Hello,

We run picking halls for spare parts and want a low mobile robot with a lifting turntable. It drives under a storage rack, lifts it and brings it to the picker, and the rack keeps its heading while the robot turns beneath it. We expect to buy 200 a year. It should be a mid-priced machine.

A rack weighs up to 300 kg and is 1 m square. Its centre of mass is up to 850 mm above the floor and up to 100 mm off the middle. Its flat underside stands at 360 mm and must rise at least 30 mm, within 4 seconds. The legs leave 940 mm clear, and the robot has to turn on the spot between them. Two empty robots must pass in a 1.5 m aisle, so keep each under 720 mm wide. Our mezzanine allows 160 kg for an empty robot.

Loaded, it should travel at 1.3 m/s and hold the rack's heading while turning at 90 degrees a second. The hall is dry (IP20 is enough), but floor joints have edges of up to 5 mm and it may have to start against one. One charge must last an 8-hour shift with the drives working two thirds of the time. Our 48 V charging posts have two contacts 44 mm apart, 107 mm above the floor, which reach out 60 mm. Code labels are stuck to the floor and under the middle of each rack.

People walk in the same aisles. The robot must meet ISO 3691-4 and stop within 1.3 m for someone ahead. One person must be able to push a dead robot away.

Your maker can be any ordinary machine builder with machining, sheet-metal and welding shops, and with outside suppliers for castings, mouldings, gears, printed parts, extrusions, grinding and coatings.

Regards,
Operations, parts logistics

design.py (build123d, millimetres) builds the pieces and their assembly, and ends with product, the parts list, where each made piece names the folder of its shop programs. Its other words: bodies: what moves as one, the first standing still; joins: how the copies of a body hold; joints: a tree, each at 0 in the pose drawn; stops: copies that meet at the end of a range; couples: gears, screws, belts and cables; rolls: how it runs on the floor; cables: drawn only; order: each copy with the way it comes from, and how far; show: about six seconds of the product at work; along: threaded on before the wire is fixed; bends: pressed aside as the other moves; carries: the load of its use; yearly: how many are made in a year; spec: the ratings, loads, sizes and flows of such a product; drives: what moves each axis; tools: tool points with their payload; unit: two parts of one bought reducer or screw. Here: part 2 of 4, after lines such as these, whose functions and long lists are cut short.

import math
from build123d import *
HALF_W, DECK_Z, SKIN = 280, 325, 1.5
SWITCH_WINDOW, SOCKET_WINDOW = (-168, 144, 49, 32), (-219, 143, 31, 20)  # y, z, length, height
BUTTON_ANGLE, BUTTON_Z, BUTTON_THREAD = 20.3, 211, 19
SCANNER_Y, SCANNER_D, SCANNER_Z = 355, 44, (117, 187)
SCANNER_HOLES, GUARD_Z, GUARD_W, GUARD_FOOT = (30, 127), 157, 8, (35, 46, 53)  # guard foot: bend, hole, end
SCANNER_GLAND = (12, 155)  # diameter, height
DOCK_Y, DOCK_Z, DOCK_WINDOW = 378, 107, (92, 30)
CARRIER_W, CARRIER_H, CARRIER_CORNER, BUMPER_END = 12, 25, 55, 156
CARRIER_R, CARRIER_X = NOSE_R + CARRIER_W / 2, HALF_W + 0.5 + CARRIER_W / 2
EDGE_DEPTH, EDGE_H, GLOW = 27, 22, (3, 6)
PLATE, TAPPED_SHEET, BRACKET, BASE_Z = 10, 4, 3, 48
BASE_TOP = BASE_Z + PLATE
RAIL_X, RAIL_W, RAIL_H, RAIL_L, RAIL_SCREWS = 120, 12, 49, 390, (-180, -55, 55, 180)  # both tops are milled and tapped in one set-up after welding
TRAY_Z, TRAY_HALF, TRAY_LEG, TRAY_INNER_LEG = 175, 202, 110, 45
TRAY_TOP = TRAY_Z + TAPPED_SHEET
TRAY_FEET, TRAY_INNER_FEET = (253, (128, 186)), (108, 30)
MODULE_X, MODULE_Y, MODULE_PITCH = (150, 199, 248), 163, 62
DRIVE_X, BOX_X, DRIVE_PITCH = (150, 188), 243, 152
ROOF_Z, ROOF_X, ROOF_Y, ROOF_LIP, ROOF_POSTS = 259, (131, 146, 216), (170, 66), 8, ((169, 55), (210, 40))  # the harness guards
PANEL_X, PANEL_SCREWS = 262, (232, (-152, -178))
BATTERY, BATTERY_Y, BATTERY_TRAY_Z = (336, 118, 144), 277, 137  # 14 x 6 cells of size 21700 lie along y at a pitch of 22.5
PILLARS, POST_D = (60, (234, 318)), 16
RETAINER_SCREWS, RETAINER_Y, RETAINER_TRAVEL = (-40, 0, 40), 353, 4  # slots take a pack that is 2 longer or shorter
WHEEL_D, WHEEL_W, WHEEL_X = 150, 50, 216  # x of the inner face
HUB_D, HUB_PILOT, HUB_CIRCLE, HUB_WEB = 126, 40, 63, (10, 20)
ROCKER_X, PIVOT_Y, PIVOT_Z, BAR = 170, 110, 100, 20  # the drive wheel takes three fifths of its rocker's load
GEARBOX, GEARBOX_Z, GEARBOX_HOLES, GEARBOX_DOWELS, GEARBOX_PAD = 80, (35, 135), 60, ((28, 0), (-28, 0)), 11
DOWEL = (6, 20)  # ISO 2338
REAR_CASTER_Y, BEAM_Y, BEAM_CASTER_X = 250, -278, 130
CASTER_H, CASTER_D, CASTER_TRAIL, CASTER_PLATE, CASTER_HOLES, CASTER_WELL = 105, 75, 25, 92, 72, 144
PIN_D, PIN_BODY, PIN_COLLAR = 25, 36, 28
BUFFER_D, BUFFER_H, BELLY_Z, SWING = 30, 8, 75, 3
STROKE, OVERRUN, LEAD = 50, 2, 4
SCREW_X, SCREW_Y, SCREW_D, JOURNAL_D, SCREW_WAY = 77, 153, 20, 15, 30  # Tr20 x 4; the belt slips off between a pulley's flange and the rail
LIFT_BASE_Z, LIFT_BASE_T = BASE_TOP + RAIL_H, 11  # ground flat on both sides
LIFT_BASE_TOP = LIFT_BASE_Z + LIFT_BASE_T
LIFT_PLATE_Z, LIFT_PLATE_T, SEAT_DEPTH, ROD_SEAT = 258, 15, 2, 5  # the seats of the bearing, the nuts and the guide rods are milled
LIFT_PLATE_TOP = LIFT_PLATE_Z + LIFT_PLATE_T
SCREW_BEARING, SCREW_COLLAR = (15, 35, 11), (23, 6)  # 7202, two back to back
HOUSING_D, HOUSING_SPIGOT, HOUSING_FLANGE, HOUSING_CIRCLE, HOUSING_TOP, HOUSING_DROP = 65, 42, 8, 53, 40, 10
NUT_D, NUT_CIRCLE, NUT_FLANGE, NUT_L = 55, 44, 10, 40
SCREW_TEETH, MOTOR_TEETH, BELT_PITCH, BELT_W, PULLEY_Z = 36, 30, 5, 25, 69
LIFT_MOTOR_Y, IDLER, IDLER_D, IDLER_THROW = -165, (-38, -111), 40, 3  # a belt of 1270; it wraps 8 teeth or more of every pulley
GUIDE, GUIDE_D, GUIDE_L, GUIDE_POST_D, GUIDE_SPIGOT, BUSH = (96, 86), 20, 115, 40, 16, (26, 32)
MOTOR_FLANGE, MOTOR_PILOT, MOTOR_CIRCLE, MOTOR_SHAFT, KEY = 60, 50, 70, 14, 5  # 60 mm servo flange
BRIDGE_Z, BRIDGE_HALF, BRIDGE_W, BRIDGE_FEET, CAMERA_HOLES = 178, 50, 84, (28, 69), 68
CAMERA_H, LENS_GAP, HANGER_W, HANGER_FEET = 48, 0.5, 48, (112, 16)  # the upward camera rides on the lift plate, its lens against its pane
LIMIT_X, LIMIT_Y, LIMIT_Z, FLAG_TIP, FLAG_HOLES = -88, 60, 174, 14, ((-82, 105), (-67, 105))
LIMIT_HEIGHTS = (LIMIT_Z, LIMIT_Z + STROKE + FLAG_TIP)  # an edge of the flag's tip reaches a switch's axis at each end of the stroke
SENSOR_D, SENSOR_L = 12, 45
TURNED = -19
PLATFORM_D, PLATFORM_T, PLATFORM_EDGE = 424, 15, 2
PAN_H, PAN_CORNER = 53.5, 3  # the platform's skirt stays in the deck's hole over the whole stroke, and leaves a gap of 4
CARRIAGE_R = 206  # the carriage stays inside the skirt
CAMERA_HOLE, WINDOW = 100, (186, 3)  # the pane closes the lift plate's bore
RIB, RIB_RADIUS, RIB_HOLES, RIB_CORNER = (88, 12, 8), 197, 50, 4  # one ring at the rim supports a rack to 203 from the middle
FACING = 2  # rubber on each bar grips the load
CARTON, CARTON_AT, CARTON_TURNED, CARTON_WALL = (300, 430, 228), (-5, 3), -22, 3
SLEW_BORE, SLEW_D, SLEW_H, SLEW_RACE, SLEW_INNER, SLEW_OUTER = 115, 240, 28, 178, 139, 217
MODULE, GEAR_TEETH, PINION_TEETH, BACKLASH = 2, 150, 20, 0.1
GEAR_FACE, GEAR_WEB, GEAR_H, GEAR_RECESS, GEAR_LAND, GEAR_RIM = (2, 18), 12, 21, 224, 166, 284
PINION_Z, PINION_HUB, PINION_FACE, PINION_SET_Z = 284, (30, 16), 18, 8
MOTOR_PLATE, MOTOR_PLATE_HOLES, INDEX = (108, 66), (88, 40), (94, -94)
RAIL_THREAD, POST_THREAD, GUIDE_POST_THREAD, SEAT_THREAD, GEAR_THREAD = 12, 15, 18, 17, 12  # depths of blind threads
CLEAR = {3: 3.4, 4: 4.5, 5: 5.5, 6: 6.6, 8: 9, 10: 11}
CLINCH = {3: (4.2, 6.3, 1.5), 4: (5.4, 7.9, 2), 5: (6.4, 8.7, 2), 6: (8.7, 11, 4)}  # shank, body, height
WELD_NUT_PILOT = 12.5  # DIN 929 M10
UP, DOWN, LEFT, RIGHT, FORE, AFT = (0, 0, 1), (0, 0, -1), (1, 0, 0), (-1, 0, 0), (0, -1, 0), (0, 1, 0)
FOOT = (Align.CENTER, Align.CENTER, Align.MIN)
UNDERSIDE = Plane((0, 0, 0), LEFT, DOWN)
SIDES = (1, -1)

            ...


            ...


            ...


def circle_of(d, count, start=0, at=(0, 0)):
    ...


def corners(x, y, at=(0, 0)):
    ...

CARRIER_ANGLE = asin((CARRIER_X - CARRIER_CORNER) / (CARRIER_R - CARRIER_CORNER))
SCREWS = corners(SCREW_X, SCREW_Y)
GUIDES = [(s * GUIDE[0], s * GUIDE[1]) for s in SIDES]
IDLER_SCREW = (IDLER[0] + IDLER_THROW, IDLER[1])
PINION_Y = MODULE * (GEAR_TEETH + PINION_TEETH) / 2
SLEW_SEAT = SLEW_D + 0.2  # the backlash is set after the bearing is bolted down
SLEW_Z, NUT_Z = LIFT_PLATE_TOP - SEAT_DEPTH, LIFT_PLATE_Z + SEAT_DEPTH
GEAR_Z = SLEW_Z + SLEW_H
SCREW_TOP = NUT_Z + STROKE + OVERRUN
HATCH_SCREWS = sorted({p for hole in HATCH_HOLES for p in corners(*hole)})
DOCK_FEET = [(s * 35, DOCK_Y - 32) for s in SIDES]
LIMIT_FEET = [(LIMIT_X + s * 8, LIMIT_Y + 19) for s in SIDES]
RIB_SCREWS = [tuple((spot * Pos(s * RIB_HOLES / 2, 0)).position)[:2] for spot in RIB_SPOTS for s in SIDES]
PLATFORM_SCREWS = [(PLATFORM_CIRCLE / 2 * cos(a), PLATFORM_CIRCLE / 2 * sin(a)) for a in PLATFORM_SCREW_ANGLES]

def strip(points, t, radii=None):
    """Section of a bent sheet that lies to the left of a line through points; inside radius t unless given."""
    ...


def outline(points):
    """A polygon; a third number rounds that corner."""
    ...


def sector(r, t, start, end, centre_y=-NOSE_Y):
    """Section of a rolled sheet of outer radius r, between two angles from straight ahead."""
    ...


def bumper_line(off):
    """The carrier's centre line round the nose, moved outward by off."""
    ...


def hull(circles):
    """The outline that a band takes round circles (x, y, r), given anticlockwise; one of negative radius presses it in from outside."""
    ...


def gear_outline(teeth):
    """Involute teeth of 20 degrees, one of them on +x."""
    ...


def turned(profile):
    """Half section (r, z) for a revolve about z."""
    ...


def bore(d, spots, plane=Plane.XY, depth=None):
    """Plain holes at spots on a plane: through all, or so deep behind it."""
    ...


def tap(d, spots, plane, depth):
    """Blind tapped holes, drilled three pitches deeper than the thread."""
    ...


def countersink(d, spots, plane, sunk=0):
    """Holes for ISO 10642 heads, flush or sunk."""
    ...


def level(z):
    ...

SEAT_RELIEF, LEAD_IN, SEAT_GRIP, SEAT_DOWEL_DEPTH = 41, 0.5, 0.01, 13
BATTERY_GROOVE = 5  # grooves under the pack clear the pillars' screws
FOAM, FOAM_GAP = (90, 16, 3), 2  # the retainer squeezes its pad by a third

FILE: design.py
def make_battery_retainer():
    back = BATTERY_Y + BATTERY[1] / 2
    with BuildPart() as retainer:
        extrude(Plane.YZ * strip([(back - 22, BATTERY[2] + FOAM_GAP), (back, BATTERY[2] + FOAM_GAP), (back, 0), (RETAINER_Y + 8, 0)], BRACKET), RETAINER_SCREWS[-1] + 10, both=True)
        with BuildSketch():
            with Locations(*[(x, RETAINER_Y) for x in RETAINER_SCREWS]):
                SlotCenterToCenter(RETAINER_TRAVEL, CLEAR[5], 90)
        extrude(amount=BRACKET, mode=Mode.SUBTRACT)
    return retainer.part


SWITCH_CUTOUT, SOCKET_CUTOUT = (30, 22), (16, 14)


def make_service_panel():
    with BuildPart() as panel:
        section = strip([(PANEL_X, SWITCH_WINDOW[1] - 22), (PANEL_X, TRAY_Z), (PANEL_SCREWS[0] - 8, TRAY_Z)], SKIN)
        extrude(Pos(0, SWITCH_WINDOW[0] + 28) * (Plane.XZ * section), 96, dir=FORE)
        with BuildSketch(Plane.YZ.offset(PANEL_X)):
            for window, cutout in ((SWITCH_WINDOW, SWITCH_CUTOUT), (SOCKET_WINDOW, SOCKET_CUTOUT)):
                with Locations(window[:2]):
                    Rectangle(*cutout)
        extrude(amount=-SKIN, mode=Mode.SUBTRACT)
        bore(CLEAR[4], [(PANEL_SCREWS[0], y) for y in PANEL_SCREWS[1]])
        bore(6, [(MODULE_X[2], -MODULE_Y - MODULE_PITCH / 2)])  # clears a standoff's stud
    return panel.part


IO_BOARD, IO_HOLES = (112, 74), (MODULE_X[2] - MODULE_X[0], MODULE_PITCH)
IO_PLUGS = {"supply": (-31, 30), "left lamp": (-13, 30), "right lamp": (2, 30), "front glow": (17, 30), "rear glow": (32, 30),
            "lower limit": (-32, -30), "upper limit": (-15, -30), "index": (2, -30), "start": (18, -30), "speaker": (33, -30)}
LAMP_PLUG = (41, 0)


def make_io_board():
    with BuildPart() as board:
        Box(*IO_BOARD, 1.6, align=FOOT)
        bore(4.3, corners(IO_HOLES[0] / 2, IO_HOLES[1] / 2))
    return board.part


# ---------------------------------------------------------------- lift and turntable

HOUSING_SCREWS = [p for c in SCREWS for p in circle_of(HOUSING_CIRCLE, 4, 45, c)]
NUT_SCREWS = [p for c in SCREWS for p in circle_of(NUT_CIRCLE, 4, 45, c)]
LIFT_BASE_SCREWS = [(s * RAIL_X, y) for s in SIDES for y in RAIL_SCREWS]
MESH_TRAVEL = 2  # of the turn motor in its slots


def make_lift_base():
    side, end = RAIL_X + RAIL_W / 2 + 2, RAIL_L / 2
    half = [(side, LIFT_MOTOR_Y - 36, 6), (side, end, 6), (MOTOR_FLANGE / 2 + 6, end, 4), (MOTOR_FLANGE / 2 + 6, PINION_Y - MOTOR_FLANGE / 2 - 6, 6)]
    with BuildPart() as base:
        extrude(outline(half + [(-p[0], *p[1:]) for p in half[::-1]]), LIFT_BASE_T)
        bore(80, [(0, 0)])
        bore(HOUSING_SPIGOT, SCREWS)
        bore(GUIDE_SPIGOT, GUIDES)
        bore(MOTOR_PILOT, [(0, LIFT_MOTOR_Y)])
        bore(CLEAR[5], circle_of(MOTOR_CIRCLE, 4, 45, (0, LIFT_MOTOR_Y)))
        bore(CLEAR[6], LIFT_BASE_SCREWS)
        bore(8, [IDLER_SCREW])
        bore(6, corners(*TRAY_INNER_FEET))
        bore(5, HOUSING_SCREWS + corners(*BRIDGE_FEET) + LIMIT_FEET)
    return base.part


HOUSING_SEAT, HOUSING_WAIST = (SCREW_BEARING[1] - SEAT_GRIP) / 2, 14.5  # K7 for a 7202
HOUSING_LOWER = [(HOUSING_SPIGOT / 2 - 0.6, -HOUSING_DROP), (HOUSING_SPIGOT / 2 - 0.03, -HOUSING_DROP + 0.6), (HOUSING_SPIGOT / 2 - 0.03, 0), (HOUSING_D / 2 - 0.5, 0), (HOUSING_D / 2, 0.5), (HOUSING_D / 2, HOUSING_FLANGE - 0.5)]
HOUSING_UPPER = [(HOUSING_D / 2 - 0.5, HOUSING_FLANGE), (HOUSING_SPIGOT / 2, HOUSING_FLANGE), (HOUSING_SPIGOT / 2, HOUSING_TOP - 0.5), (HOUSING_SPIGOT / 2 - 0.5, HOUSING_TOP)]
HOUSING_SEATS = [[(HOUSING_SEAT + LEAD_IN, end), (HOUSING_SEAT, end + way * LEAD_IN), (HOUSING_SEAT, end + way * SCREW_BEARING[2]), (HOUSING_WAIST, end + way * SCREW_BEARING[2])] for end, way in ((HOUSING_TOP, -1), (-HOUSING_DROP, 1))]


def make_screw_housing():
    with BuildPart() as housing:
        revolve(turned(HOUSING_LOWER + HOUSING_UPPER + HOUSING_SEATS[0] + HOUSING_SEATS[1][::-1]), Axis.Z)
        bore(CLEAR[5], circle_of(HOUSING_CIRCLE, 4, 45))
    return housing.part


GUIDE_POST_L = LIFT_PLATE_Z - OVERRUN - LIFT_BASE_TOP  # its top is the lift's lower hard stop
GUIDE_POST_FOOT = [(GUIDE_SPIGOT / 2 - 0.6, -8), (GUIDE_SPIGOT / 2 - 0.02, -7.4), (GUIDE_SPIGOT / 2 - 0.02, 0), (GUIDE_POST_D / 2 - 0.5, 0), (GUIDE_POST_D / 2, 0.5)]
GUIDE_POST_HEAD = [(GUIDE_POST_D / 2, GUIDE_POST_L - 0.5), (GUIDE_POST_D / 2 - 0.5, GUIDE_POST_L)]
GUIDE_POST_SEAT = [(BUSH[0] / 2 + 0.5, GUIDE_POST_L), (BUSH[0] / 2, GUIDE_POST_L - 0.5), (BUSH[0] / 2, GUIDE_POST_L - BUSH[1]), (11, GUIDE_POST_L - BUSH[1])]
GUIDE_POST_DEPTH = GUIDE_L - ROD_SEAT + 4


def make_guide_post():
    floor = GUIDE_POST_L - GUIDE_POST_DEPTH
    with BuildPart() as guide:
        revolve(turned([(0, -8), *GUIDE_POST_FOOT, *GUIDE_POST_HEAD, *GUIDE_POST_SEAT, (11, floor), (0, floor - 11 / tan(59))]), Axis.Z)
        tap(8, [(0, 0)], level(-8).reverse(), GUIDE_POST_THREAD)
    return guide.part


MOTOR_PLATE_SCREWS = corners(MOTOR_PLATE_HOLES[0] / 2, MOTOR_PLATE_HOLES[1] / 2, (0, PINION_Y))


def make_lift_plate():
    side, window = SLEW_D / 2 + 6, MOTOR_FLANGE / 2 + 3
    with BuildPart() as plate:
        with BuildSketch():
            Circle(CARRIAGE_R)
            Rectangle(2 * side, 2 * CARRIAGE_R + 2, mode=Mode.INTERSECT)
            with Locations((0, PINION_Y + window), (0, LIFT_MOTOR_Y - window)):  # both motors pass through it
                RectangleRounded(2 * window, 4 * window, 4, mode=Mode.SUBTRACT)
            fillet([v for v in vertices() if math.hypot(v.X, v.Y) > CARRIAGE_R - 1], 4)
        extrude(amount=LIFT_PLATE_T)
        bore(SLEW_RACE + 12, [(0, 0)])
        bore(SCREW_WAY, SCREWS)
        bore(SLEW_SEAT, [(0, 0)], level(LIFT_PLATE_T), SEAT_DEPTH)
        bore(NUT_D + 1, [(x, -y) for x, y in SCREWS], UNDERSIDE, SEAT_DEPTH)  # each nut finds its screw's axis before it is tightened
        bore(GUIDE_D, [(x, -y) for x, y in GUIDES], UNDERSIDE, ROD_SEAT)  # H7
        bore(CLEAR[8], GUIDES)
        bore(CLEAR[5], NUT_SCREWS)
        bore(8, circle_of(SLEW_OUTER, 12))
        bore(6, MOTOR_PLATE_SCREWS)
        bore(4, [*FLAG_HOLES, *corners(*HANGER_FEET)])
        bore(SENSOR_D, [INDEX])  # M12 x 1
    return plate.part


def make_motor_plate():
    with BuildPart() as plate:
        with BuildSketch():
            RectangleRounded(*MOTOR_PLATE, 6)
            with Locations((0, -PINION_Y)):
                Circle(CARRIAGE_R, mode=Mode.INTERSECT)
            with Locations(*corners(MOTOR_PLATE_HOLES[0] / 2, MOTOR_PLATE_HOLES[1] / 2)):
                SlotCenterToCenter(MESH_TRAVEL, CLEAR[6], 90, mode=Mode.SUBTRACT)  # sets the backlash
        extrude(amount=PLATE)
        bore(MOTOR_PILOT, [(0, 0)])
        bore(CLEAR[5], circle_of(MOTOR_CIRCLE, 4, 45))
    return plate.part


GEAR_TIP = MODULE * (GEAR_TEETH + 2) / 2
GEAR_LOWER = [(SLEW_BORE / 2 - 0.6, -4), (SLEW_BORE / 2 - 0.02, -3.4), (SLEW_BORE / 2 - 0.02, 0), (GEAR_LAND / 2, 0), (GEAR_LAND / 2, GEAR_FACE[0]), (GEAR_TIP, GEAR_FACE[0])]
GEAR_UPPER = [(GEAR_TIP, GEAR_FACE[1]), (GEAR_RIM / 2, GEAR_FACE[1]), (GEAR_RIM / 2, GEAR_H)]
GEAR_INSIDE = [(GEAR_RECESS / 2, GEAR_H), (GEAR_RECESS / 2, GEAR_WEB + 2), (GEAR_RECESS / 2 - 2, GEAR_WEB), (CAMERA_HOLE / 2, GEAR_WEB), (CAMERA_HOLE / 2, -4)]
INDEX_HOLE = SENSOR_D + 2


def make_ring_gear():
    body = [(min(r, GEAR_RIM / 2 + 2), z) for r, z in GEAR_LOWER + GEAR_UPPER + GEAR_INSIDE]
    with BuildPart() as gear:
        with BuildSketch(level(GEAR_FACE[0])):
            add(gear_outline(GEAR_TEETH))
            Circle(GEAR_RIM / 2 + 1, mode=Mode.SUBTRACT)
        extrude(amount=GEAR_FACE[1] - GEAR_FACE[0])
        revolve(turned(body), Axis.Z)
        bore(CLEAR[8], circle_of(SLEW_INNER, 12))
        bore(INDEX_HOLE, [INDEX])
        tap(6, PLATFORM_SCREWS, level(GEAR_H), GEAR_THREAD)
    return gear.part


KEYWAY = MOTOR_SHAFT / 2 + 2.3  # DIN 6885


def make_pinion():
    with BuildPart() as pinion:
        Cylinder(PINION_HUB[0] / 2, PINION_HUB[1], align=FOOT)
        extrude(Pos(0, 0, PINION_HUB[1]) * gear_outline(PINION_TEETH), PINION_FACE)
        bore(MOTOR_SHAFT, [(0, 0)])
        Box(KEYWAY, KEY, 100, align=(Align.MIN, Align.CENTER, Align.CENTER), mode=Mode.SUBTRACT)
        bore(5, [(0, PINION_SET_Z)], Plane.YZ.offset(PINION_HUB[0] / 2), PINION_HUB[0] / 2 - KEYWAY + 1)
    return pinion.part


PINION_GUARD = (31, 30, 33, 18)  # half width, back, height, how far it reaches toward the ring gear


def make_pinion_guard():
    half, back, height, reach = PINION_GUARD
    x, y = MOTOR_PLATE_HOLES[0] / 2, -MOTOR_PLATE_HOLES[1] / 2
    with BuildPart() as guard:
        extrude(Pos(0, 0, 6) * strip([(-half, -reach), (-half, back), (half, back), (half, -reach)], SKIN), height - 6)
        for foot in ([(half, 14), (half, 0), (x + 9, 0)], [(-x - 9, 0), (-half, 0), (-half, 14)]):
            extrude(Pos(0, y + 4) * (Plane.XZ * strip(foot, SKIN)), 12, both=True)
        bore(CLEAR[6], [(s * x, y) for s in SIDES])
    return guard.part


RIB_SINK = 1  # the bars are screwed on from below


def make_platform():
    with BuildPart() as platform:
        Cylinder(PLATFORM_D / 2, PLATFORM_T, align=FOOT)
        fillet(platform.edges().group_by(Axis.Z)[-1], PLATFORM_EDGE)
        bore(CAMERA_HOLE, [(0, 0)])
        countersink(6, PLATFORM_SCREWS, level(PLATFORM_T))
        countersink(3, [(x, -y) for x, y in RIB_SCREWS], UNDERSIDE, RIB_SINK)
    return platform.part


def make_platform_bar():
    with BuildPart() as bar:
        with BuildSketch():
            RectangleRounded(RIB[0], RIB[1], RIB_CORNER)
        extrude(amount=RIB[2])
        bore(3, [(s * RIB_HOLES / 2, 0) for s in SIDES])
    return bar.part


def make_bar_facing():
    with BuildPart() as facing:
        with BuildSketch():
            RectangleRounded(RIB[0], RIB[1], RIB_CORNER)
        extrude(amount=FACING)
    return facing.part


def make_platform_skirt():
    """A spun pan, which hangs mouth down between the ring gear and the platform."""
    r, rim = PLATFORM_D / 2, PAN_H - SKIN
    with BuildPart() as pan:
        revolve(turned([(CAMERA_HOLE / 2, -SKIN), (r, -SKIN, PAN_CORNER + SKIN), (r, rim), (r - SKIN, rim), (r - SKIN, 0, PAN_CORNER), (CAMERA_HOLE / 2, 0)]), Axis.Z)
        bore(CLEAR[6], PLATFORM_SCREWS)
    return pan.part


def make_camera_window():
    with BuildPart() as window:
        Cylinder(WINDOW[0] / 2, WINDOW[1], align=FOOT)
    return window.part


def make_camera_bridge():
    half = [(BRIDGE_FEET[1] + 9, 0), (BRIDGE_HALF, 0), (BRIDGE_HALF, BRIDGE_Z - LIFT_BASE_TOP)]
    with BuildPart() as bridge:
        extrude(Plane.YZ * strip([(-y, z) for y, z in half] + half[::-1], TAPPED_SHEET), BRIDGE_W / 2, both=True)
        bore(CLEAR[5], corners(*BRIDGE_FEET))
        bore(4, circle_of(CAMERA_HOLES, 2, 90))
    return bridge.part


HANGER_DROP = CAMERA_H + LENS_GAP


def make_camera_hanger():
    half = [(HANGER_FEET[0] + 8, 0), (BRIDGE_HALF, 0), (BRIDGE_HALF, -HANGER_DROP)]
    with BuildPart() as hanger:
        extrude(Plane.XZ * strip(half + [(-x, z) for x, z in half[::-1]], TAPPED_SHEET), HANGER_W / 2, both=True)
        bore(CLEAR[4], corners(*HANGER_FEET))
        bore(4, circle_of(CAMERA_HOLES, 2))
    return hanger.part


def make_switch_bracket():
    with BuildPart() as bracket:
        extrude(Pos(LIMIT_X, 0) * (Plane.YZ * strip([(LIMIT_Y, LIMIT_HEIGHTS[1] + 12 - LIFT_BASE_TOP), (LIMIT_Y, 0), (LIMIT_Y + 28, 0)], BRACKET)), 15, both=True)
        bore(CLEAR[5], LIMIT_FEET)
        bore(SENSOR_D, [(LIMIT_X, z - LIFT_BASE_TOP) for z in LIMIT_HEIGHTS], Plane.XZ)  # M12 x 1
    return bracket.part


FLAG_Y = LIMIT_Y + 12


def make_switch_flag():
    drop, inner = LIMIT_Z - LIFT_PLATE_Z, FLAG_HOLES[1][0] + 8
    with BuildPart() as flag:
        extrude(Pos(inner, 0) * (Plane.YZ * strip([(FLAG_HOLES[0][1] + 8, 0), (FLAG_Y, 0), (FLAG_Y, drop)], BRACKET)), inner - LIMIT_X + 8, dir=RIGHT)
        with BuildSketch(Plane.XZ):  # only the tip passes the switches
            with Locations((LIMIT_X - 8, drop / 2)):
                RectangleRounded(44, -drop - 2 * FLAG_TIP, 3)
        extrude(amount=-FLAG_Y - BRACKET, mode=Mode.SUBTRACT)
        bore(CLEAR[4], FLAG_HOLES)
    return flag.part


# ---------------------------------------------------------------- standard parts and bought units

CAP = {3: (5.5, 2.5), 4: (7, 3), 5: (8.5, 4), 6: (10, 5), 8: (13, 6)}  # head, key
BUTTON = {3: (5.7, 2), 4: (7.6, 2.5), 5: (9.5, 3), 6: (10.5, 4)}
WAFER = {4: (8, 2, 1.2), 6: (12, 3, 1.5)}  # head, key, height: the deck is too thin to countersink, so its heads are wafers


def hexagon(across, z0, z1):
    return Solid.extrude(Face(Wire.make_polygon([(x, y, z0) for x, y in circle_of(across / cos(30), 6)])), (0, 0, z1 - z0))


def shank(d, length):
    lead = min(0.12 * d, 0.6)
    return [(0, -length), (d / 2 - lead, -length), (d / 2, -length + lead)]


def make_screw(standard, d, length):
    if standard == "ISO4762":
        top, key = d, CAP[d][1]
        head = [(d / 2, 0), (CAP[d][0] / 2, 0), (CAP[d][0] / 2, 0.9 * d), (CAP[d][0] / 2 - 0.1 * d, top)]
    elif standard == "ISO7380":
        top, key, r = 0.55 * d, BUTTON[d][1], BUTTON[d][0] / 2
        head = [(d / 2, 0), (r, 0), (r, 0.15 * top), (0.9 * r, 0.4 * top), (0.68 * r, 0.78 * top), (0.45 * r, top)]
    elif standard == "wafer":
        across, key, top = WAFER[d]
        head = [(d / 2, 0), (across / 2, 0), (across / 2, top / 2), (across / 2 - top / 2, top)]
    elif standard == "ISO10642":
        top, key, head = 0, BUTTON[d][1], [(d / 2, -0.62 * d), (1.12 * d, 0)]
    else:
        top, key, head = 0, d / 2 * (standard == "ISO4026"), [(d / 2, 0)]
    with BuildPart() as screw:
        revolve(turned(shank(d, length) + head + [(0, top)]), Axis.Z)
        if key:
            add(hexagon(key, top - (0.55 if standard == "ISO4762" else 0.35) * d, top), mode=Mode.SUBTRACT)
        else:
            add(hexagon(CAP[d][0], 0, 2 * d / 3))
    return screw.part


def ring(inner, outer, z0, z1):
    with BuildPart() as piece:
        revolve(turned([(inner / 2, z0), (outer / 2, z0), (outer / 2, z1), (inner / 2, z1)]), Axis.Z)
    return piece.part


def nut(d, across, height):
    with BuildPart() as piece:
        add(hexagon(across, 0, height))
        bore(d, [(0, 0)])
    return piece.part


def make_weld_nut():
    with BuildPart() as piece:
        add([nut(10, 17, 6.8), ring(10, WELD_NUT_PILOT - 0.1, -1.2, 0)])
    return piece.part


def make_clinch_nut(d):
    neck, body, height = CLINCH[d]
    with BuildPart() as piece:
        revolve(turned([(d / 2, -0.9), (neck / 2, -0.9), (neck / 2, 0), (body / 2, 0), (body / 2, height), (d / 2, height)]), Axis.Z)
    return piece.part


def make_ball_bearing(size, outer, share=0.32):
    d, big, width = size
    split = d + share * (big - d)
    return ring(split + 0.1, big, 0, width) if outer else ring(d, split, 0, width)


def make_dowel():
    d, length = DOWEL
    with BuildPart() as dowel:
        revolve(turned([(0, 0), (0.4 * d, 0), (d / 2, 0.1 * d), (d / 2, length - 0.1 * d), (0.4 * d, length), (0, length)]), Axis.Z)
    return dowel.part


def make_slewing_ring(outer):
    """Bolted crossed roller bearing."""
    p, h, c = SLEW_RACE / 2, 7.9, SLEW_H / 2  # the rollers are drawn as a ridge on the inner ring
    with BuildPart() as piece:
        if outer:
            revolve(turned([(p + 0.25, 0), (SLEW_D / 2, 0), (SLEW_D / 2, SLEW_H), (p + 0.25, SLEW_H), (p + 0.25, c + h), (p + 0.25 + h, c), (p + 0.25, c - h)]), Axis.Z)
            bore(CLEAR[8], circle_of(SLEW_OUTER, 12))
            bore(14, circle_of(SLEW_OUTER, 12), level(SLEW_H), SLEW_SINK)
        else:
            revolve(turned([(SLEW_BORE / 2, 0), (p - 0.25, 0), (p - 0.25, c - h), (p, c - h), (p + h, c), (p, c + h), (p - 0.25, c + h), (p - 0.25, SLEW_H), (SLEW_BORE / 2, SLEW_H)]), Axis.Z)
            bore(8, circle_of(SLEW_INNER, 12))
    return piece.part


SLEW_SINK = 8.6


def block(size, at=(0, 0, 0), edge=0.0, cut=False):
    """A box that stands on at, its upright edges rounded."""
    w, d = size[0] / 2, size[1] / 2
    face = outline([(x, y, edge) if edge else (x, y) for x, y in ((-w, -d), (w, -d), (w, d), (-w, d))])
    add(Solid.extrude(Pos(*at) * face, (0, 0, size[2])), mode=Mode.SUBTRACT if cut else Mode.ADD)


def rod(d, z0, z1, at=(0, 0), cut=False):
    add(Solid.make_cylinder(d / 2, z1 - z0, Plane((at[0], at[1], z0))), mode=Mode.SUBTRACT if cut else Mode.ADD)


def servo_body(length, adapter):
    """A 60 mm servo motor with brake and encoder behind a gearbox; it runs along -z, its plugs toward +y."""
    with BuildPart() as motor:
        block((MOTOR_FLANGE, MOTOR_FLANGE, 28), (0, 0, -adapter - 8), 5)
        block((MOTOR_FLANGE, MOTOR_FLANGE, length - adapter - 26), (0, 0, -length + 18), 12)
        block((MOTOR_FLANGE - 4, MOTOR_FLANGE - 4, 18), (0, 0, -length), 14)
        for z in (-adapter - 38, -adapter - 66):
            block((22, 14, 20), (0, MOTOR_FLANGE / 2 + 6, z), 2)
    return motor.part


def make_planetary_gearmotor(length, gearbox):
    with BuildPart() as case:
        rod(MOTOR_PILOT - 0.03, 0, 3)
        block((MOTOR_FLANGE, MOTOR_FLANGE, 12), (0, 0, -12), 3)
        rod(MOTOR_FLANGE - 1, 19 - gearbox, -12)
        add(servo_body(length, gearbox))
        rod(17.1, -20, 3, cut=True)
        bore(5, circle_of(MOTOR_CIRCLE, 4, 45), depth=12)
    return case.part


def make_gearmotor_shaft():
    with BuildPart() as shaft:
        rod(17, -19.9, 6)
        rod(MOTOR_SHAFT - 0.02, 6, 38)
        block((KEY, KEY - 0.02, 22), (MOTOR_SHAFT / 2 - 0.5, 0, 14))
    return shaft.part


DRIVE_MOTOR_RISE, DRIVE_MOTOR_L = 37, 152


def make_drive_gearmotor(s):
    """Helical-bevel gearbox round the wheel's axis, x; the motor lies ahead of it."""
    low, high = (z - WHEEL_D / 2 for z in GEARBOX_Z)
    with BuildPart() as case:
        extrude(Plane.YZ * outline([(-GEARBOX / 2, low, 22), (GEARBOX / 2, low, 22), (GEARBOX / 2, high), (-GEARBOX / 2, high)]), GEARBOX / 2, both=True)
        add(Plane((0, -GEARBOX / 2, DRIVE_MOTOR_RISE), RIGHT, AFT).location * servo_body(DRIVE_MOTOR_L, 20))
        bore(60.1, [(0, 0)], Plane((s * GEARBOX / 2, 0, 0), z_dir=(s, 0, 0)), 20)
        bore(8, corners(GEARBOX_HOLES / 2, GEARBOX_HOLES / 2), level(high), 18)
        bore(DOWEL[0], GEARBOX_DOWELS, level(high), 12)
    return case.part


WHEEL_FACE = WHEEL_X + HUB_WEB[0]


def make_drive_flange():
    gap = WHEEL_FACE - ROCKER_X - GEARBOX / 2
    with BuildPart() as flange:
        rod(60, -gap - 19.9, -gap + 0.5)
        rod(80, -gap + 0.5, 0)
        rod(HUB_PILOT - 0.03, 0, 7)
        bore(8, circle_of(HUB_CIRCLE, 6), depth=14)
    return flange.part


def make_tyre():
    with BuildPart() as tyre:
        revolve(turned([(HUB_D / 2, 0), (WHEEL_D / 2, 0, 5), (WHEEL_D / 2, WHEEL_W, 5), (HUB_D / 2, WHEEL_W)]), Axis.Z)
    return tyre.part


def make_caster_plate():
    with BuildPart() as plate:
        block((CASTER_PLATE, CASTER_PLATE, 5), (0, 0, CASTER_H - 5), 10)
        rod(68, CASTER_H - 14, CASTER_H - 5)
        rod(20, CASTER_H - 22, CASTER_H - 14)
        bore(CLEAR[8], corners(CASTER_HOLES / 2, CASTER_HOLES / 2))
    return plate.part


def make_caster_fork():
    with BuildPart() as fork:
        rod(66, CASTER_H - 26, CASTER_H - 14.05)
        extrude(Plane.YZ * hull([(CASTER_TRAIL, CASTER_D / 2, 14), (0, CASTER_H - 38, 14)]), 6, both=True)
        rod(20.1, CASTER_H - 22.1, CASTER_H, cut=True)
        bore(12.1, [(CASTER_TRAIL, CASTER_D / 2)], Plane.YZ)
    return fork.part


def make_caster_wheels():
    half = [(0, 27), (14, 27), (14, 25), (26, 25), (27, 28.5), (CASTER_D / 2, 28.5, 4), (CASTER_D / 2, 7, 3), (12, 7), (12, 6.1), (6, 6.1)]
    with BuildPart() as wheels:
        revolve(turned(half + [(p[0], -p[1], *p[2:]) for p in half[::-1]]), Axis.Z)
    return wheels.part


def make_buffer(height):
    with BuildPart() as buffer:
        revolve(turned([(0, -PLATE), (4, -PLATE), (4, 0), (BUFFER_D / 2, 0), (BUFFER_D / 2, height, 1), (0, height)]), Axis.Z)
    return buffer.part


SCREW_FOOT, SCREW_SHOULDER = PULLEY_Z - 9, LIFT_BASE_TOP + HOUSING_TOP
SCREW_BEARING_Z = (LIFT_BASE_TOP - HOUSING_DROP, SCREW_SHOULDER - SCREW_BEARING[2])
KEY_Z, KEY_L, LOCK_NUT = PULLEY_Z + 4, 20, (12, 21, 7.6)  # GUK M12 x 1


def make_lead_screw():
    with BuildPart() as screw:
        rod(SCREW_D, SCREW_SHOULDER, SCREW_TOP)  # Tr20 x 4 drawn plain
        rod(SCREW_COLLAR[0], SCREW_SHOULDER, SCREW_SHOULDER + SCREW_COLLAR[1])
        rod(JOURNAL_D, PULLEY_Z + 1, SCREW_SHOULDER)
        for z in SCREW_BEARING_Z:  # k5; the lock nut draws the lower bearing up to preload the pair
            rod(JOURNAL_D + 0.01, z, z + SCREW_BEARING[2])
        rod(LOCK_NUT[0], SCREW_FOOT, PULLEY_Z + 1)
        block((6, KEY, KEY_L), (JOURNAL_D / 2, 0, KEY_Z), cut=True)
        rod(6, SCREW_TOP - 16, SCREW_TOP, cut=True)
    return screw.part


def make_lead_nut():
    with BuildPart() as bronze:
        rod(NUT_D, -NUT_FLANGE, 0)
        rod(30, -NUT_L, 0)
        bore(SCREW_D + 0.1, [(0, 0)])
        bore(5, circle_of(NUT_CIRCLE, 4, 45))
    return bronze.part


def make_stop_washer():
    with BuildPart() as washer:
        rod(26, 0, 4)
        countersink(6, [(0, 0)], level(4))
    return washer.part


def make_key():
    with BuildPart() as key:
        block((KEY, KEY, KEY_L))
    return key.part


def make_lock_nut():
    with BuildPart() as lock:
        add(ring(LOCK_NUT[0], LOCK_NUT[1], 0, LOCK_NUT[2]))
        for x, y in circle_of(LOCK_NUT[1], 4):
            block((3, 3, LOCK_NUT[2]), (x, y, 0), cut=True)
    return lock.part


PULLEY_L, MOTOR_PULLEY_L, MOTOR_PULLEY_HUB = BELT_W + 4, LIFT_BASE_TOP - 6 - PULLEY_Z, 30
PULLEY_SET_Z, BELT_BACK = PULLEY_L + 5, 1.75
IDLER_Z, IDLER_HEX, IDLER_W, IDLER_PLAY = PULLEY_Z + 1, 3, BELT_W + 2, 0.1


def pulley_r(teeth):
    return teeth * BELT_PITCH / (2 * math.pi) - 0.57  # 5MGT


def make_pulley(teeth, d):
    r = pulley_r(teeth)
    with BuildPart() as pulley:
        with BuildSketch(level(1.5)):
            Circle(r)
            with PolarLocations(r - 0.5, teeth):
                Circle(1.6, mode=Mode.SUBTRACT)
        extrude(amount=BELT_W + 1)
        for z in (0, PULLEY_L - 1.5):
            rod(round(2 * r + 5.5), z, z + 1.5)
        if d == MOTOR_SHAFT:
            rod(MOTOR_PULLEY_HUB, PULLEY_L, MOTOR_PULLEY_L)
            bore(5, [(0, PULLEY_SET_Z)], Plane.YZ.offset(MOTOR_PULLEY_HUB / 2), 7)
        bore(d + 0.02, [(0, 0)])
        block((d / 2 + 2.3, KEY + 0.02, MOTOR_PULLEY_L), (d / 4 + 1.15, 0, 0), cut=True)
    return pulley.part


def make_idler_hub():
    """The eccentric hub of a belt tensioner: a spanner on its hexagon turns it about its screw."""
    top = LIFT_BASE_Z - IDLER_Z
    with BuildPart() as hub:
        add(hexagon(22, -IDLER_HEX, 0))
        rod(20, 0, IDLER_W + 2 * IDLER_PLAY)
        rod(30, IDLER_W + 2 * IDLER_PLAY, top)
        bore(8.2, [(IDLER_THROW, 0)])
    return hub.part


def make_belt():
    wheels = [(s * SCREW_X, k * SCREW_Y, pulley_r(SCREW_TEETH)) for s, k in ((1, -1), (1, 1), (-1, 1), (-1, -1))] + [(*IDLER, -IDLER_D / 2 - BELT_BACK - 0.01), (0, LIFT_MOTOR_Y, pulley_r(MOTOR_TEETH))]
    with BuildPart() as belt:  # its back without the teeth
        extrude(hull([(x, y, r + BELT_BACK) for x, y, r in wheels]), BELT_W)
        extrude(hull([(x, y, r + 0.01) for x, y, r in wheels]), BELT_W, mode=Mode.SUBTRACT)
    return belt.part


def make_guide_rod():
    with BuildPart() as guide:
        revolve(turned([(0, -GUIDE_L), (GUIDE_D / 2 - 1, -GUIDE_L), (GUIDE_D / 2, -GUIDE_L + 1), (GUIDE_D / 2, -LEAD_IN), (GUIDE_D / 2 - LEAD_IN, 0), (4, 0), (4, -20), (0, -20)]), Axis.Z)
    return guide.part


def make_camera():
    with BuildPart() as camera:
        block((CAMERA_HOLES + 12, 14, 3), edge=3)
        block((38, 38, 28), edge=4)
        rod(20, 28, CAMERA_H)
        add(ring(20, 52, CAMERA_H - 12, CAMERA_H - 4))  # ring light; the lens's hood stands out of it
        rod(15, CAMERA_H - 2, CAMERA_H, cut=True)
        bore(CLEAR[4], circle_of(CAMERA_HOLES, 2))
    return camera.part


def make_proximity_switch():
    with BuildPart() as switch:
        rod(SENSOR_D, -SENSOR_L + 6, 0)
        rod(9, -SENSOR_L, -SENSOR_L + 6)
    return switch.part

def make_scanner():
    low, high = SCANNER_Z
    with BuildPart() as scanner:
        revolve(turned([(0, low), (SCANNER_D / 2, low), (SCANNER_D / 2, high - 23), (SCANNER_D / 2 - 2, high - 22), (SCANNER_D / 2 - 0.5, high - 7), (SCANNER_D / 2, high - 7), (SCANNER_D / 2, high, 1.5), (0, high)]), Axis.Z)
        block((SCANNER_D - 0.4, SCANNER_D / 2, high - 23 - low), (0, SCANNER_D / 4, low))
        add(Solid.make_cylinder(SCANNER_GLAND[0] / 2, 8, Plane((0, SCANNER_D / 2, SCANNER_GLAND[1]), z_dir=AFT)))
        bore(3, [(s * SCANNER_HOLES[0] / 2, SCANNER_HOLES[1]) for s in SIDES], Plane((0, SCANNER_D / 2, 0), RIGHT, AFT), 8)
    return scanner.part


def make_safety_edge():
    foot, tip = CARRIER_W / 2, CARRIER_W / 2 + EDGE_DEPTH
    section = lambda grow: outline([(foot, -grow), (tip + grow, -grow, 10), (tip + grow, EDGE_H + grow, 10), (foot, EDGE_H + grow)])
    end = lambda s: Plane((s * CARRIER_X, -BUMPER_END, 0), (s, 0, 0), (0, -s, 0))
    with BuildPart() as edge:
        sweep(end(1) * section(0), Wire(bumper_line(0)))
        for s in SIDES:  # end caps
            extrude(Pos(0, 3, 0) * (end(s) * section(1)), 9, dir=FORE)
    return edge.part


def make_light_strip():
    with BuildPart() as glow:
        extrude(sector(CARRIER_R + CARRIER_W / 2 + GLOW[0], GLOW[0], -CARRIER_ANGLE, CARRIER_ANGLE), GLOW[1])
    return glow.part


def make_side_eye():
    with BuildPart() as eye:
        revolve(turned(shank(10, 14) + [(5, 0), (7.5, 0), (7.5, 10), (6.5, 10), (6.5, 11), (7.5, 11), (7.5, 16, 1.5), (0, 16)]), Axis.Z)
        add(hexagon(16, 0, 4))
        add(Solid.make_torus(11.5, 1.6, Plane((0, 0, 25), z_dir=AFT)))
    return eye.part


STOP_HEAD, STOP_RISE, STOP_TRAVEL = 33, 39, 6


def make_stop_body():
    with BuildPart() as body:
        revolve(turned([(0, -13), (11, -13), (11, 0), (14.75, 0), (14.75, 11, 1.2), (9.1, 11), (9.1, 4), (0, 4)]), Axis.Z)
    return body.part


def make_stop_head():
    with BuildPart() as head:
        revolve(turned([(0, 10), (9.05, 10), (9.05, 20), (STOP_HEAD / 2, 20, 1), (STOP_HEAD / 2, STOP_RISE, 3), (0, STOP_RISE)]), Axis.Z)
    return head.part


def make_stop_nut():
    with BuildPart() as lock:
        add(ring(22, 29, 0, 6))
        bore(2.9, circle_of(29, 12))
    return lock.part


def make_stop_contacts():
    with BuildPart() as contacts:
        block((29.5, 29.5, 6), (0, 0, -19), 2)
        for s in SIDES:
            block((9.7, 38, 28), (s * 5, 0, -47))
    return contacts.part


def make_push_button():
    with BuildPart() as button:
        revolve(turned([(0, -30), (8, -30), (8, -14), (BUTTON_THREAD / 2, -14), (BUTTON_THREAD / 2, 0), (11, 0), (11, 1.8, 1), (8.2, 1.8), (8.2, 1.2), (7.8, 1.2), (7.8, 2), (0, 2)]), Axis.Z)
    return button.part


def make_key_switch():
    with BuildPart() as switch:
        revolve(turned([(0, -30), (8, -30), (8, -14), (BUTTON_THREAD / 2, -14), (BUTTON_THREAD / 2, 0), (11, 0), (11, 3, 1), (7, 3), (7, 4), (0, 4)]), Axis.Z)
        block((2, 8, 18), (0, 0, -14), cut=True)  # keyway
    return switch.part


def make_panel_unit(cutout, depth):
    """A rocker switch or socket that snaps into a panel."""
    with BuildPart() as unit:
        block((cutout[0] + 3, cutout[1] + 3, 2), edge=1)
        block((cutout[0] - 0.1, cutout[1] - 0.1, depth), (0, 0, -depth))
        block((cutout[0] + 0.8, 6, 3), (0, 0, -SKIN - 3.05))  # barbs
        if cutout == SWITCH_CUTOUT:
            extrude(Plane.XZ * outline([(-12, 2), (12, 2), (12, 7), (0, 4), (-12, 3)]), 8, both=True)
        else:
            block((11.7, 8, 14), (0, 0, -12), cut=True)
    return unit.part


def electric_case(size, pitch, plugs=1, width=12):
    """The case of a bought unit, with two fixing lugs along y and its plugs on top."""
    with BuildPart() as case:
        block((min(size[0], 16), pitch + 12, 2), edge=2)
        block(size, edge=2)
        for k in range(plugs):
            block((width, size[1] / plugs - 10, 8), (0, (k + 0.5 - plugs / 2) * size[1] / plugs, size[2]))
        bore(CLEAR[4], [(0, s * pitch / 2) for s in SIDES])
    return case.part


SERVO_DRIVE, CONVERTER, COMPUTER, CHOPPER, FUSE_BLOCK = (28, 136, 76), (44, 136, 92), (50, 136, 92), (44, 136, 44), (44, 136, 40)
FUSE_BOX, SAFETY_UNIT, NETWORK_SWITCH, DIODE, RELEASE_UNIT, RESISTOR = (42, 48, 40), (45, 48, 92), (40, 48, 72), (24, 48, 26), (42, 48, 56), (16, 28, 8)
LOGIC_FUSES, CONTACTOR_H, SPEAKER_H, SOCKET_PITCH = (24, 48, 72), 46, 26, 16


def socket_case(size, pitch, plugs=0):
    """The case of a bought unit, with rows of sockets on both ends."""
    with BuildPart() as case:
        add(electric_case(size, pitch, plugs, size[0] - 8))
        for z in range(SOCKET_PITCH, size[2] - 6, SOCKET_PITCH):
            block((size[0] - 6, size[1] + 6, 12), (0, 0, z - 6))
    return case.part


def make_finned_case(size):
    with BuildPart() as case:
        add(socket_case(size, DRIVE_PITCH))
        for k in range(-6, 7):
            block((8, 5, size[2] - 8), (-size[0] / 2, 9 * k, 8), cut=True)
    return case.part


def make_contactor():
    with BuildPart() as contactor:
        block((20, MODULE_PITCH + 12, 2), edge=6)
        rod(40, 0, CONTACTOR_H)
        for s in SIDES:
            rod(8, CONTACTOR_H, CONTACTOR_H + 8, (0, s * 10))
        bore(CLEAR[4], [(0, s * MODULE_PITCH / 2) for s in SIDES])
    return contactor.part


def make_speaker():
    with BuildPart() as speaker:
        block((20, MODULE_PITCH + 12, 2), edge=6)
        revolve(turned([(0, 0), (23, 0), (23, SPEAKER_H), (20, SPEAKER_H), (7, SPEAKER_H - 7), (0, SPEAKER_H - 5)]), Axis.Z)
        bore(CLEAR[4], [(0, s * MODULE_PITCH / 2) for s in SIDES])
    return speaker.part


def make_antenna():
    """It stands outside the steel shell, on a hollow stud."""
    with BuildPart() as antenna:
        revolve(turned([(0, -14), (BUTTON_THREAD / 2, -14), (BUTTON_THREAD / 2, 0), (24, 0), (22, 14, 5), (0, 14)]), Axis.Z)
    return antenna.part


CLIP_RISE, CLIP_FOOT = 16, 12
# by the diameter of the moving lead that each holds: x, y and turn of those on the side trays, and of those under the harness guards; then only x and y of those on the camera bridge
TRAY_CLIPS, ROOF_CLIPS, BRIDGE_CLIPS = {8: [(-150, 90, 90)], 4: [(169, -88, 0), (-169, -88, 0)]}, {10: [(188, -78, 90), (-188, -78, 90)], 4: [(-150, 80, 90)]}, [(30, -32), (30, 32)]


def make_cable_clip(d):
    with BuildPart() as clip:
        block((CLIP_FOOT, CLIP_FOOT, 2), edge=2)
        extrude(Plane.YZ * hull([(0, CLIP_RISE, d / 2 + 1.5), (0, 3, 2)]), 3, both=True)
        bore(d + 0.1, [(0, CLIP_RISE)], Plane.YZ)
    return clip.part


BOARD_RISE, ROOF_RISE = 12, ROOF_Z - TRAY_TOP


def make_standoff(length):
    with BuildPart() as standoff:
        add(hexagon(7, 0, length))
        rod(4, -6, 0)
        rod(4, length - 8, length, cut=True)
    return standoff.part


BATTERY_PLUG = (-24, 100)  # y, z


def make_pad(size):
    with BuildPart() as pad:
        Box(*size, align=FOOT)
    return pad.part


def make_battery():
    with BuildPart() as battery:
        Box(*BATTERY, align=FOOT)
        fillet(battery.edges(), 5)
        for s in SIDES:
            block((24, BATTERY[1], BATTERY_GROOVE), (s * PILLARS[0], 0, 0), cut=True)
            block((110, 14, 20), (s * 100, 0, BATTERY[2]), 3)  # a handle bridges each grip
            block((90, 60, 26), (s * 100, 0, BATTERY[2] - 14), 6, cut=True)
        block((12, 50, 30), (BATTERY[0] / 2 + 6, BATTERY_PLUG[0], BATTERY_PLUG[1] - 15), 2)
    return battery.part


DOCK_PADS = (22, 32, 20)  # offset, width, height


def make_dock_block():
    with BuildPart() as dock:
        block((90, 22, DOCK_Z + 15 - BASE_TOP), (0, DOCK_Y - 14, 0), 3)
        block((90, 20, 5), (0, DOCK_FEET[0][1] + 3, 0), 3)
        block((44, 60, 26), (0, DOCK_Y - 20, 0), cut=True)
        bore(CLEAR[5], DOCK_FEET)
        bore(8, [(s * DOCK_PADS[0], DOCK_Z - BASE_TOP) for s in SIDES], Plane.XZ)
    return dock.part


def make_dock_pads():
    with BuildPart() as pads:
        block((DOCK_PADS[1], 3, DOCK_PADS[2]), (0, 0, -DOCK_PADS[2] / 2), 1)
        add(Solid.make_cylinder(4.01, 28.5, Plane.XZ))  # terminal stud
    return pads.part


def make_carton():
    w, l, h = CARTON
    with BuildPart() as carton:
        block((w, l - 2 * CARTON_WALL, h), edge=2)
        block((w - 2 * CARTON_WALL, l - 4 * CARTON_WALL, h - 2 * CARTON_WALL), (0, 0, CARTON_WALL), cut=True)
        for s in SIDES:  # the flaps of each end meet across it
            for z in (0, h / 2 + 3):
                block((w - 4, CARTON_WALL, h / 2 - 3), (0, s * (l - CARTON_WALL) / 2, z))
        bore(8, [(y, 0.48 * h) for y in (-52, 52)], Plane.YZ.offset(w / 2), CARTON_WALL + 1)
    return carton.part


# ---------------------------------------------------------------- where each copy stands, in the order of assembly

SPOTS, BODIES, JOINS, SCREW_KINDS = {}, {"chassis": []}, [], {}
KIND = {"ISO4762": "Cap screw", "ISO7380": "Button screw", "ISO10642": "Countersunk screw", "ISO4017": "Hexagon screw", "ISO4026": "Set screw", "wafer": "Wafer screw"}


def at(point, way=UP, across=None):
    return Plane(point, across or (LEFT if abs(way[0]) < 0.5 else AFT if abs(way[1]) < 1e-6 else UP), way).location


def put(piece, spots, way=UP, travel=60, body="chassis", join=None):
    """One step of the assembly; join: (copy or copies, kind)."""
    known = SPOTS.setdefault(piece, [])
    spots = spots if isinstance(spots, list) else [spots]
    names = [f"{piece}-{len(known) + k + 1}" for k in range(len(spots))]
    known += spots
    BODIES.setdefault(body, []).extend(names)
    if join:
        JOINS.extend([name, other, join[1]] for name in names for other in ([join[0]] if isinstance(join[0], str) else join[0]))
    return {"put": names, "from": [round(v, 6) for v in way], "travel": travel}


def last(piece):
    return f"{piece}-{len(SPOTS[piece])}"


def together(*steps):
    return {**steps[0], "put": [name for step in steps for name in step["put"]]}


def group(name, steps, way=UP, travel=350):
    return [{"group": name, "steps": steps}, {"put": ["@" + name], "from": [round(v, 6) for v in way], "travel": travel}]


def screws(standard, d, length, points, way=UP, body="chassis", travel=None):
    """Screws whose heads bear at points; from M5 up they take medium thread lock, the small ones have a nylon patch."""
    piece = f"{KIND[standard]} M{d}x{length}, " + ("thread lock" if d >= 5 else "nylon patch")
    SCREW_KINDS[piece] = (standard, d, length)
    return put(piece, [at(tuple(p), tuple(way)) for p in points], tuple(way), travel or length + 2, body)


def lifted(points, z, place=Location()):
    return [(place * Pos(x, y, z)).position for x, y in points]


def pivot(name, centre, axis, bar):
    """The pin of a rocker or of the beam, with its two seats."""
    steps = [put("Pivot pin", at(centre, axis), axis, 70, name, (bar, "press"))]
    for s in SIDES:
        way = tuple(s * v for v in axis)
        face = Vector(centre) + Vector(way) * (PIN_BODY / 2)
        inward = tuple(-v for v in way)
        seat = [put("Pivot seat", Plane(face, Vector(UP).cross(Vector(inward)), inward).location),
                together(put("Pivot bearing outer ring", at(face, way), inward, 20, join=(last("Pivot seat"), "press")), put("Pivot bearing inner ring", at(face, way), body=name, join=(last("Pivot pin"), "press")))]
        steps += group(f"{name} seat {'ab'[s < 0]}", seat, way, 60)
    return steps


def caster(name, x, y, carrier):
    here = Pos(x, y, 0)
    return [together(put("Caster plate", here, DOWN, 120, carrier), put("Caster fork", here, body=name + " swivel"), put("Caster wheels", at((x, y + CASTER_TRAIL, CASTER_D / 2), LEFT), body=name)),
            screws("ISO4762", 8, 16, lifted(corners(CASTER_HOLES / 2, CASTER_HOLES / 2, (x, y)), CASTER_H - 5), DOWN, carrier, 130)]


HAND = {1: "left", -1: "right"}


def rocker(s):
    name, wheel, x, out = f"{HAND[s]} rocker", f"{HAND[s]} wheel", s * ROCKER_X, (s, 0, 0)
    hub = at((s * WHEEL_X, 0, WHEEL_D / 2), out)
    steps = [put("Rocker bar", at((x, PIVOT_Y, PIVOT_Z), LEFT), body=name)]
    bar = last("Rocker bar")
    steps += [put("Gearbox pad", Pos(x, 0, GEARBOX_Z[1]), FORE, 100, name, (bar, "weld")), put("Rear caster pad", Pos(x, REAR_CASTER_Y, CASTER_H + PLATE * (s < 0)) * Rot(0, 90 - 90 * s, 0), DOWN, 60, name, (bar, "weld"))]
    steps += pivot(name, (x, PIVOT_Y, PIVOT_Z), LEFT, bar) + caster(f"{HAND[s]} rear caster", x, REAR_CASTER_Y, name)
    steps += [put("Dowel pin", [Pos(x + u, v, GEARBOX_Z[1] - DOWEL[1] / 2) for u, v in GEARBOX_DOWELS], DOWN, 20, name, (last("Gearbox pad"), "press")),
              together(put(f"{HAND[s].title()} drive gearmotor", Pos(x, 0, WHEEL_D / 2), DOWN, 140, name), put("Drive output flange", hub * Pos(0, 0, HUB_WEB[0]), body=wheel)),
              screws("ISO4762", 8, 25, lifted(corners(GEARBOX_HOLES / 2, GEARBOX_HOLES / 2, (x, 0)), GEARBOX_Z[1] + GEARBOX_PAD), UP, name)]
    steps += group(wheel, [put("Wheel hub", hub, body=wheel), put("Tyre", hub, out, 60, wheel, (last("Wheel hub"), "glue"))], out, 60)
    steps += [screws("ISO4762", 8, 20, lifted(circle_of(HUB_CIRCLE, 6), HUB_WEB[1], hub), out, wheel)]
    return group(name, steps, UP, 200)


def beam():
    steps = [put("Beam bar", at((0, BEAM_Y, PIVOT_Z), FORE), body="beam"), put("Caster pad", [Pos(s * BEAM_CASTER_X, BEAM_Y, CASTER_H) * Rot(0, 0, 90 - 90 * s) for s in SIDES], DOWN, 60, "beam", ("Beam bar-1", "weld"))]
    steps += pivot("beam", (0, BEAM_Y, PIVOT_Z), AFT, "Beam bar-1")
    for s in SIDES:
        steps += caster(f"{HAND[s]} front caster", s * BEAM_CASTER_X, BEAM_Y, "beam")
    return group("beam", steps, UP, 200)


def lift_unit():
    steps = [put("Lift base", Pos(0, 0, LIFT_BASE_Z))]
    for k, (x, y) in enumerate(GUIDES, 1):
        steps += group(f"guide post {k}", [put("Guide post", Pos(x, y, LIFT_BASE_TOP)), put("Guide bush", Pos(x, y, LIFT_BASE_TOP + GUIDE_POST_L - BUSH[1]), UP, 40, join=(last("Guide post"), "press"))], UP, 30)
    steps += [put("Clamping washer", [Pos(x, y, LIFT_BASE_Z - 4) for x, y in GUIDES], DOWN, 10), screws("ISO4762", 8, 20, lifted(GUIDES, LIFT_BASE_Z - 4), DOWN)]
    for k, (x, y) in enumerate(SCREWS, 1):
        body, z = f"lift screw {k}", lambda height: Pos(x, y, height)
        housing = [put("Screw housing", z(LIFT_BASE_TOP))]
        for height, way in zip(SCREW_BEARING_Z, (DOWN, UP)):
            housing.append(together(put("Screw bearing outer ring", z(height), way, 15, join=(last("Screw housing"), "press")), put("Screw bearing inner ring", z(height), body=body)))
        steps += group(f"housing {k}", housing, UP, 30)
        steps += [screws("ISO4762", 5, 16, lifted(circle_of(HOUSING_CIRCLE, 4, 45, (x, y)), LIFT_BASE_TOP + HOUSING_FLANGE)),
                  together(put("Lead screw", z(0), UP, 110, body, ([f"Screw bearing inner ring-{2 * k - n}" for n in (0, 1)], "press")), put("Lead nut", z(NUT_Z), body="lift")),
                  put("Spacer sleeve", z(PULLEY_Z + PULLEY_L), DOWN, 55, body), put("Parallel key", Pos(x + JOURNAL_D / 2 - 0.5, y, KEY_Z), LEFT, 10, body),
                  put("Screw pulley", z(PULLEY_Z), DOWN, 45, body), put("Lock nut", z(PULLEY_Z - LOCK_NUT[2]), DOWN, 15, body)]
    flange = at((0, LIFT_MOTOR_Y, LIFT_BASE_TOP), DOWN, LEFT)
    steps += [together(put("Lift gearmotor", flange, UP, 60), put("Lift gearmotor shaft", flange * Rot(0, 0, -90), body="lift motor")),
              screws("ISO4762", 5, 20, lifted(circle_of(MOTOR_CIRCLE, 4, 45, (0, LIFT_MOTOR_Y)), LIFT_BASE_Z), DOWN),
              put("Motor pulley", Pos(0, LIFT_MOTOR_Y, PULLEY_Z) * Rot(0, 0, 90), DOWN, 50, "lift motor"),
              screws("ISO4026", 5, 6, [(0, LIFT_MOTOR_Y + MOTOR_PULLEY_HUB / 2, PULLEY_Z + PULLEY_SET_Z)], AFT, "lift motor"),
              {"put": put("Timing belt", Pos(0, 0, PULLEY_Z + 2))["put"], "in_place": "wound"},  # without the idler it is 170 too long, and goes over the flanges by hand
              together(put("Idler hub", Pos(*IDLER, IDLER_Z), DOWN, 50), put("Idler roller", Pos(*IDLER, IDLER_Z), body="idler")), screws("ISO4762", 8, 50, lifted([IDLER_SCREW], IDLER_Z - IDLER_HEX), DOWN)]
    bridge = [put("Camera bridge", Pos(0, 0, LIFT_BASE_TOP)),
              put("Code camera", at((0, 0, BRIDGE_Z), DOWN, AFT), DOWN, 70), screws("ISO4762", 4, 8, lifted(circle_of(CAMERA_HOLES, 2, 90), BRIDGE_Z - 3), DOWN),
              put("Cable clip 4", [Pos(x, y, BRIDGE_Z + TAPPED_SHEET) for x, y in BRIDGE_CLIPS], UP, 20, join=("Camera bridge-1", "glue"))]
    steps += group("floor camera", bridge, UP, 210) + [screws("ISO4762", 5, 12, lifted(corners(*BRIDGE_FEET), LIFT_BASE_TOP + TAPPED_SHEET))]
    limits = [put("Switch bracket", Pos(0, 0, LIFT_BASE_TOP)), put("Proximity switch", [at((LIMIT_X, FLAG_Y - 2, z), AFT) for z in LIMIT_HEIGHTS], FORE, 20),
              put("Switch nut", [at((LIMIT_X, LIMIT_Y, z), FORE) for z in LIMIT_HEIGHTS], FORE, 45)]
    steps += group("limit switches", limits, UP, 210) + [screws("ISO4762", 5, 12, lifted(LIMIT_FEET, LIFT_BASE_TOP + BRACKET))]
    return group("lift unit", steps, UP, 150) + [screws("ISO4762", 6, 20, lifted(LIFT_BASE_SCREWS, LIFT_BASE_TOP))]


def floor_hatch():
    """With this off and the idler out, the belt is changed from below. The lift motor, freed from below, lifts out through the deck once platform and ring gear are off."""
    steps = [put("Floor hatch", Pos(0, 0, BASE_Z - SKIN)), put("Sight tube", Pos(0, 0, BASE_Z), UP, 20, join=("Floor hatch-1", "weld"))]
    return group("floor hatch", steps, DOWN, 110) + [screws("ISO7380", 4, 6, lifted(HATCH_SCREWS, BASE_Z - SKIN), DOWN)]


PINION_TURN = (180 / PINION_TEETH - 90 + (90 - TURNED) * GEAR_TEETH / PINION_TEETH) % (360 / PINION_TEETH) + 90
TABLE = Rot(0, 0, TURNED)


def carriage():
    shaft = Pos(0, PINION_Y, LIFT_PLATE_TOP) * Rot(0, 0, PINION_TURN)
    key_way = (cos(PINION_TURN), sin(PINION_TURN), 0)
    drive = [put("Motor plate", Pos(0, PINION_Y, LIFT_PLATE_TOP), body="lift"),
             together(put("Turn gearmotor", Pos(0, PINION_Y, LIFT_PLATE_TOP) * Rot(0, 0, 180), DOWN, 50, "lift"), put("Turn gearmotor shaft", shaft, body="pinion")),
             screws("ISO4762", 5, 20, lifted(circle_of(MOTOR_CIRCLE, 4, 45, (0, PINION_Y)), LIFT_PLATE_TOP + PLATE), UP, "lift"),
             put("Pinion", shaft * Pos(0, 0, PINION_Z - LIFT_PLATE_TOP), UP, 40, "pinion"),
             screws("ISO4026", 5, 6, lifted([(PINION_HUB[0] / 2, 0)], PINION_Z + PINION_SET_Z - LIFT_PLATE_TOP, shaft), key_way, "pinion")]
    camera = [put("Camera hanger", Pos(0, 0, LIFT_PLATE_Z), body="lift"), put("Code camera", Pos(0, 0, LIFT_PLATE_Z - HANGER_DROP), UP, 60, "lift"),
              screws("ISO4762", 4, 8, lifted(circle_of(CAMERA_HOLES, 2), LIFT_PLATE_Z - HANGER_DROP + 3), UP, "lift"),
              put("Camera window", Pos(0, 0, LIFT_PLATE_Z), UP, 20, "lift", ("Camera hanger-1", "glue"))]  # an elastic bond
    steps = [put("Lift plate", Pos(0, 0, LIFT_PLATE_Z), body="lift"), *group("upward camera", camera, DOWN, 20), screws("ISO4762", 4, 10, lifted(corners(*HANGER_FEET), LIFT_PLATE_Z - TAPPED_SHEET), DOWN, "lift"),
             put("Guide rod", [Pos(x, y, LIFT_PLATE_Z + ROD_SEAT) for x, y in GUIDES], DOWN, 20, "lift"),
             screws("ISO4762", 8, 25, lifted(GUIDES, LIFT_PLATE_TOP), UP, "lift"),
             put("Switch flag", Pos(0, 0, LIFT_PLATE_Z), DOWN, 130, "lift"), screws("ISO4762", 4, 10, lifted(FLAG_HOLES, LIFT_PLATE_Z - BRACKET), DOWN, "lift"),
             put("Proximity switch", Pos(*INDEX, GEAR_Z), UP, 60, "lift"), put("Switch nut", Pos(*INDEX, LIFT_PLATE_TOP), UP, 40, "lift"),
             together(put("Slewing bearing outer ring", Pos(0, 0, SLEW_Z), UP, 50, "lift"), put("Slewing bearing inner ring", TABLE * Pos(0, 0, SLEW_Z), body="turntable")),
             screws("ISO4762", 8, 30, lifted(circle_of(SLEW_OUTER, 12), GEAR_Z - SLEW_SINK), UP, "lift"),
             *group("turn drive", drive, AFT, 100), put("Pinion guard", Pos(0, PINION_Y, LIFT_PLATE_TOP + PLATE), UP, 45, "lift"),
             screws("ISO4762", 6, 20, [(x, y, LIFT_PLATE_TOP + PLATE + SKIN * (y < PINION_Y)) for x, y in MOTOR_PLATE_SCREWS], UP, "lift")]
    steps = group("carriage", steps, UP, 250) + [screws("ISO4762", 5, 25, lifted(NUT_SCREWS, LIFT_PLATE_TOP), UP, "lift")]
    for k, (x, y) in enumerate(SCREWS, 1):  # the washers are the lift's upper hard stop
        steps += [put("Stop washer", Pos(x, y, SCREW_TOP), UP, 20, f"lift screw {k}"), screws("ISO10642", 6, 16, [(x, y, SCREW_TOP + 4)], UP, f"lift screw {k}")]
    return steps + [put("Ring gear", TABLE * Pos(0, 0, GEAR_Z), UP, 40, "turntable"), screws("ISO4762", 8, 25, lifted(circle_of(SLEW_INNER, 12), GEAR_Z + GEAR_WEB, TABLE), UP, "turntable")]
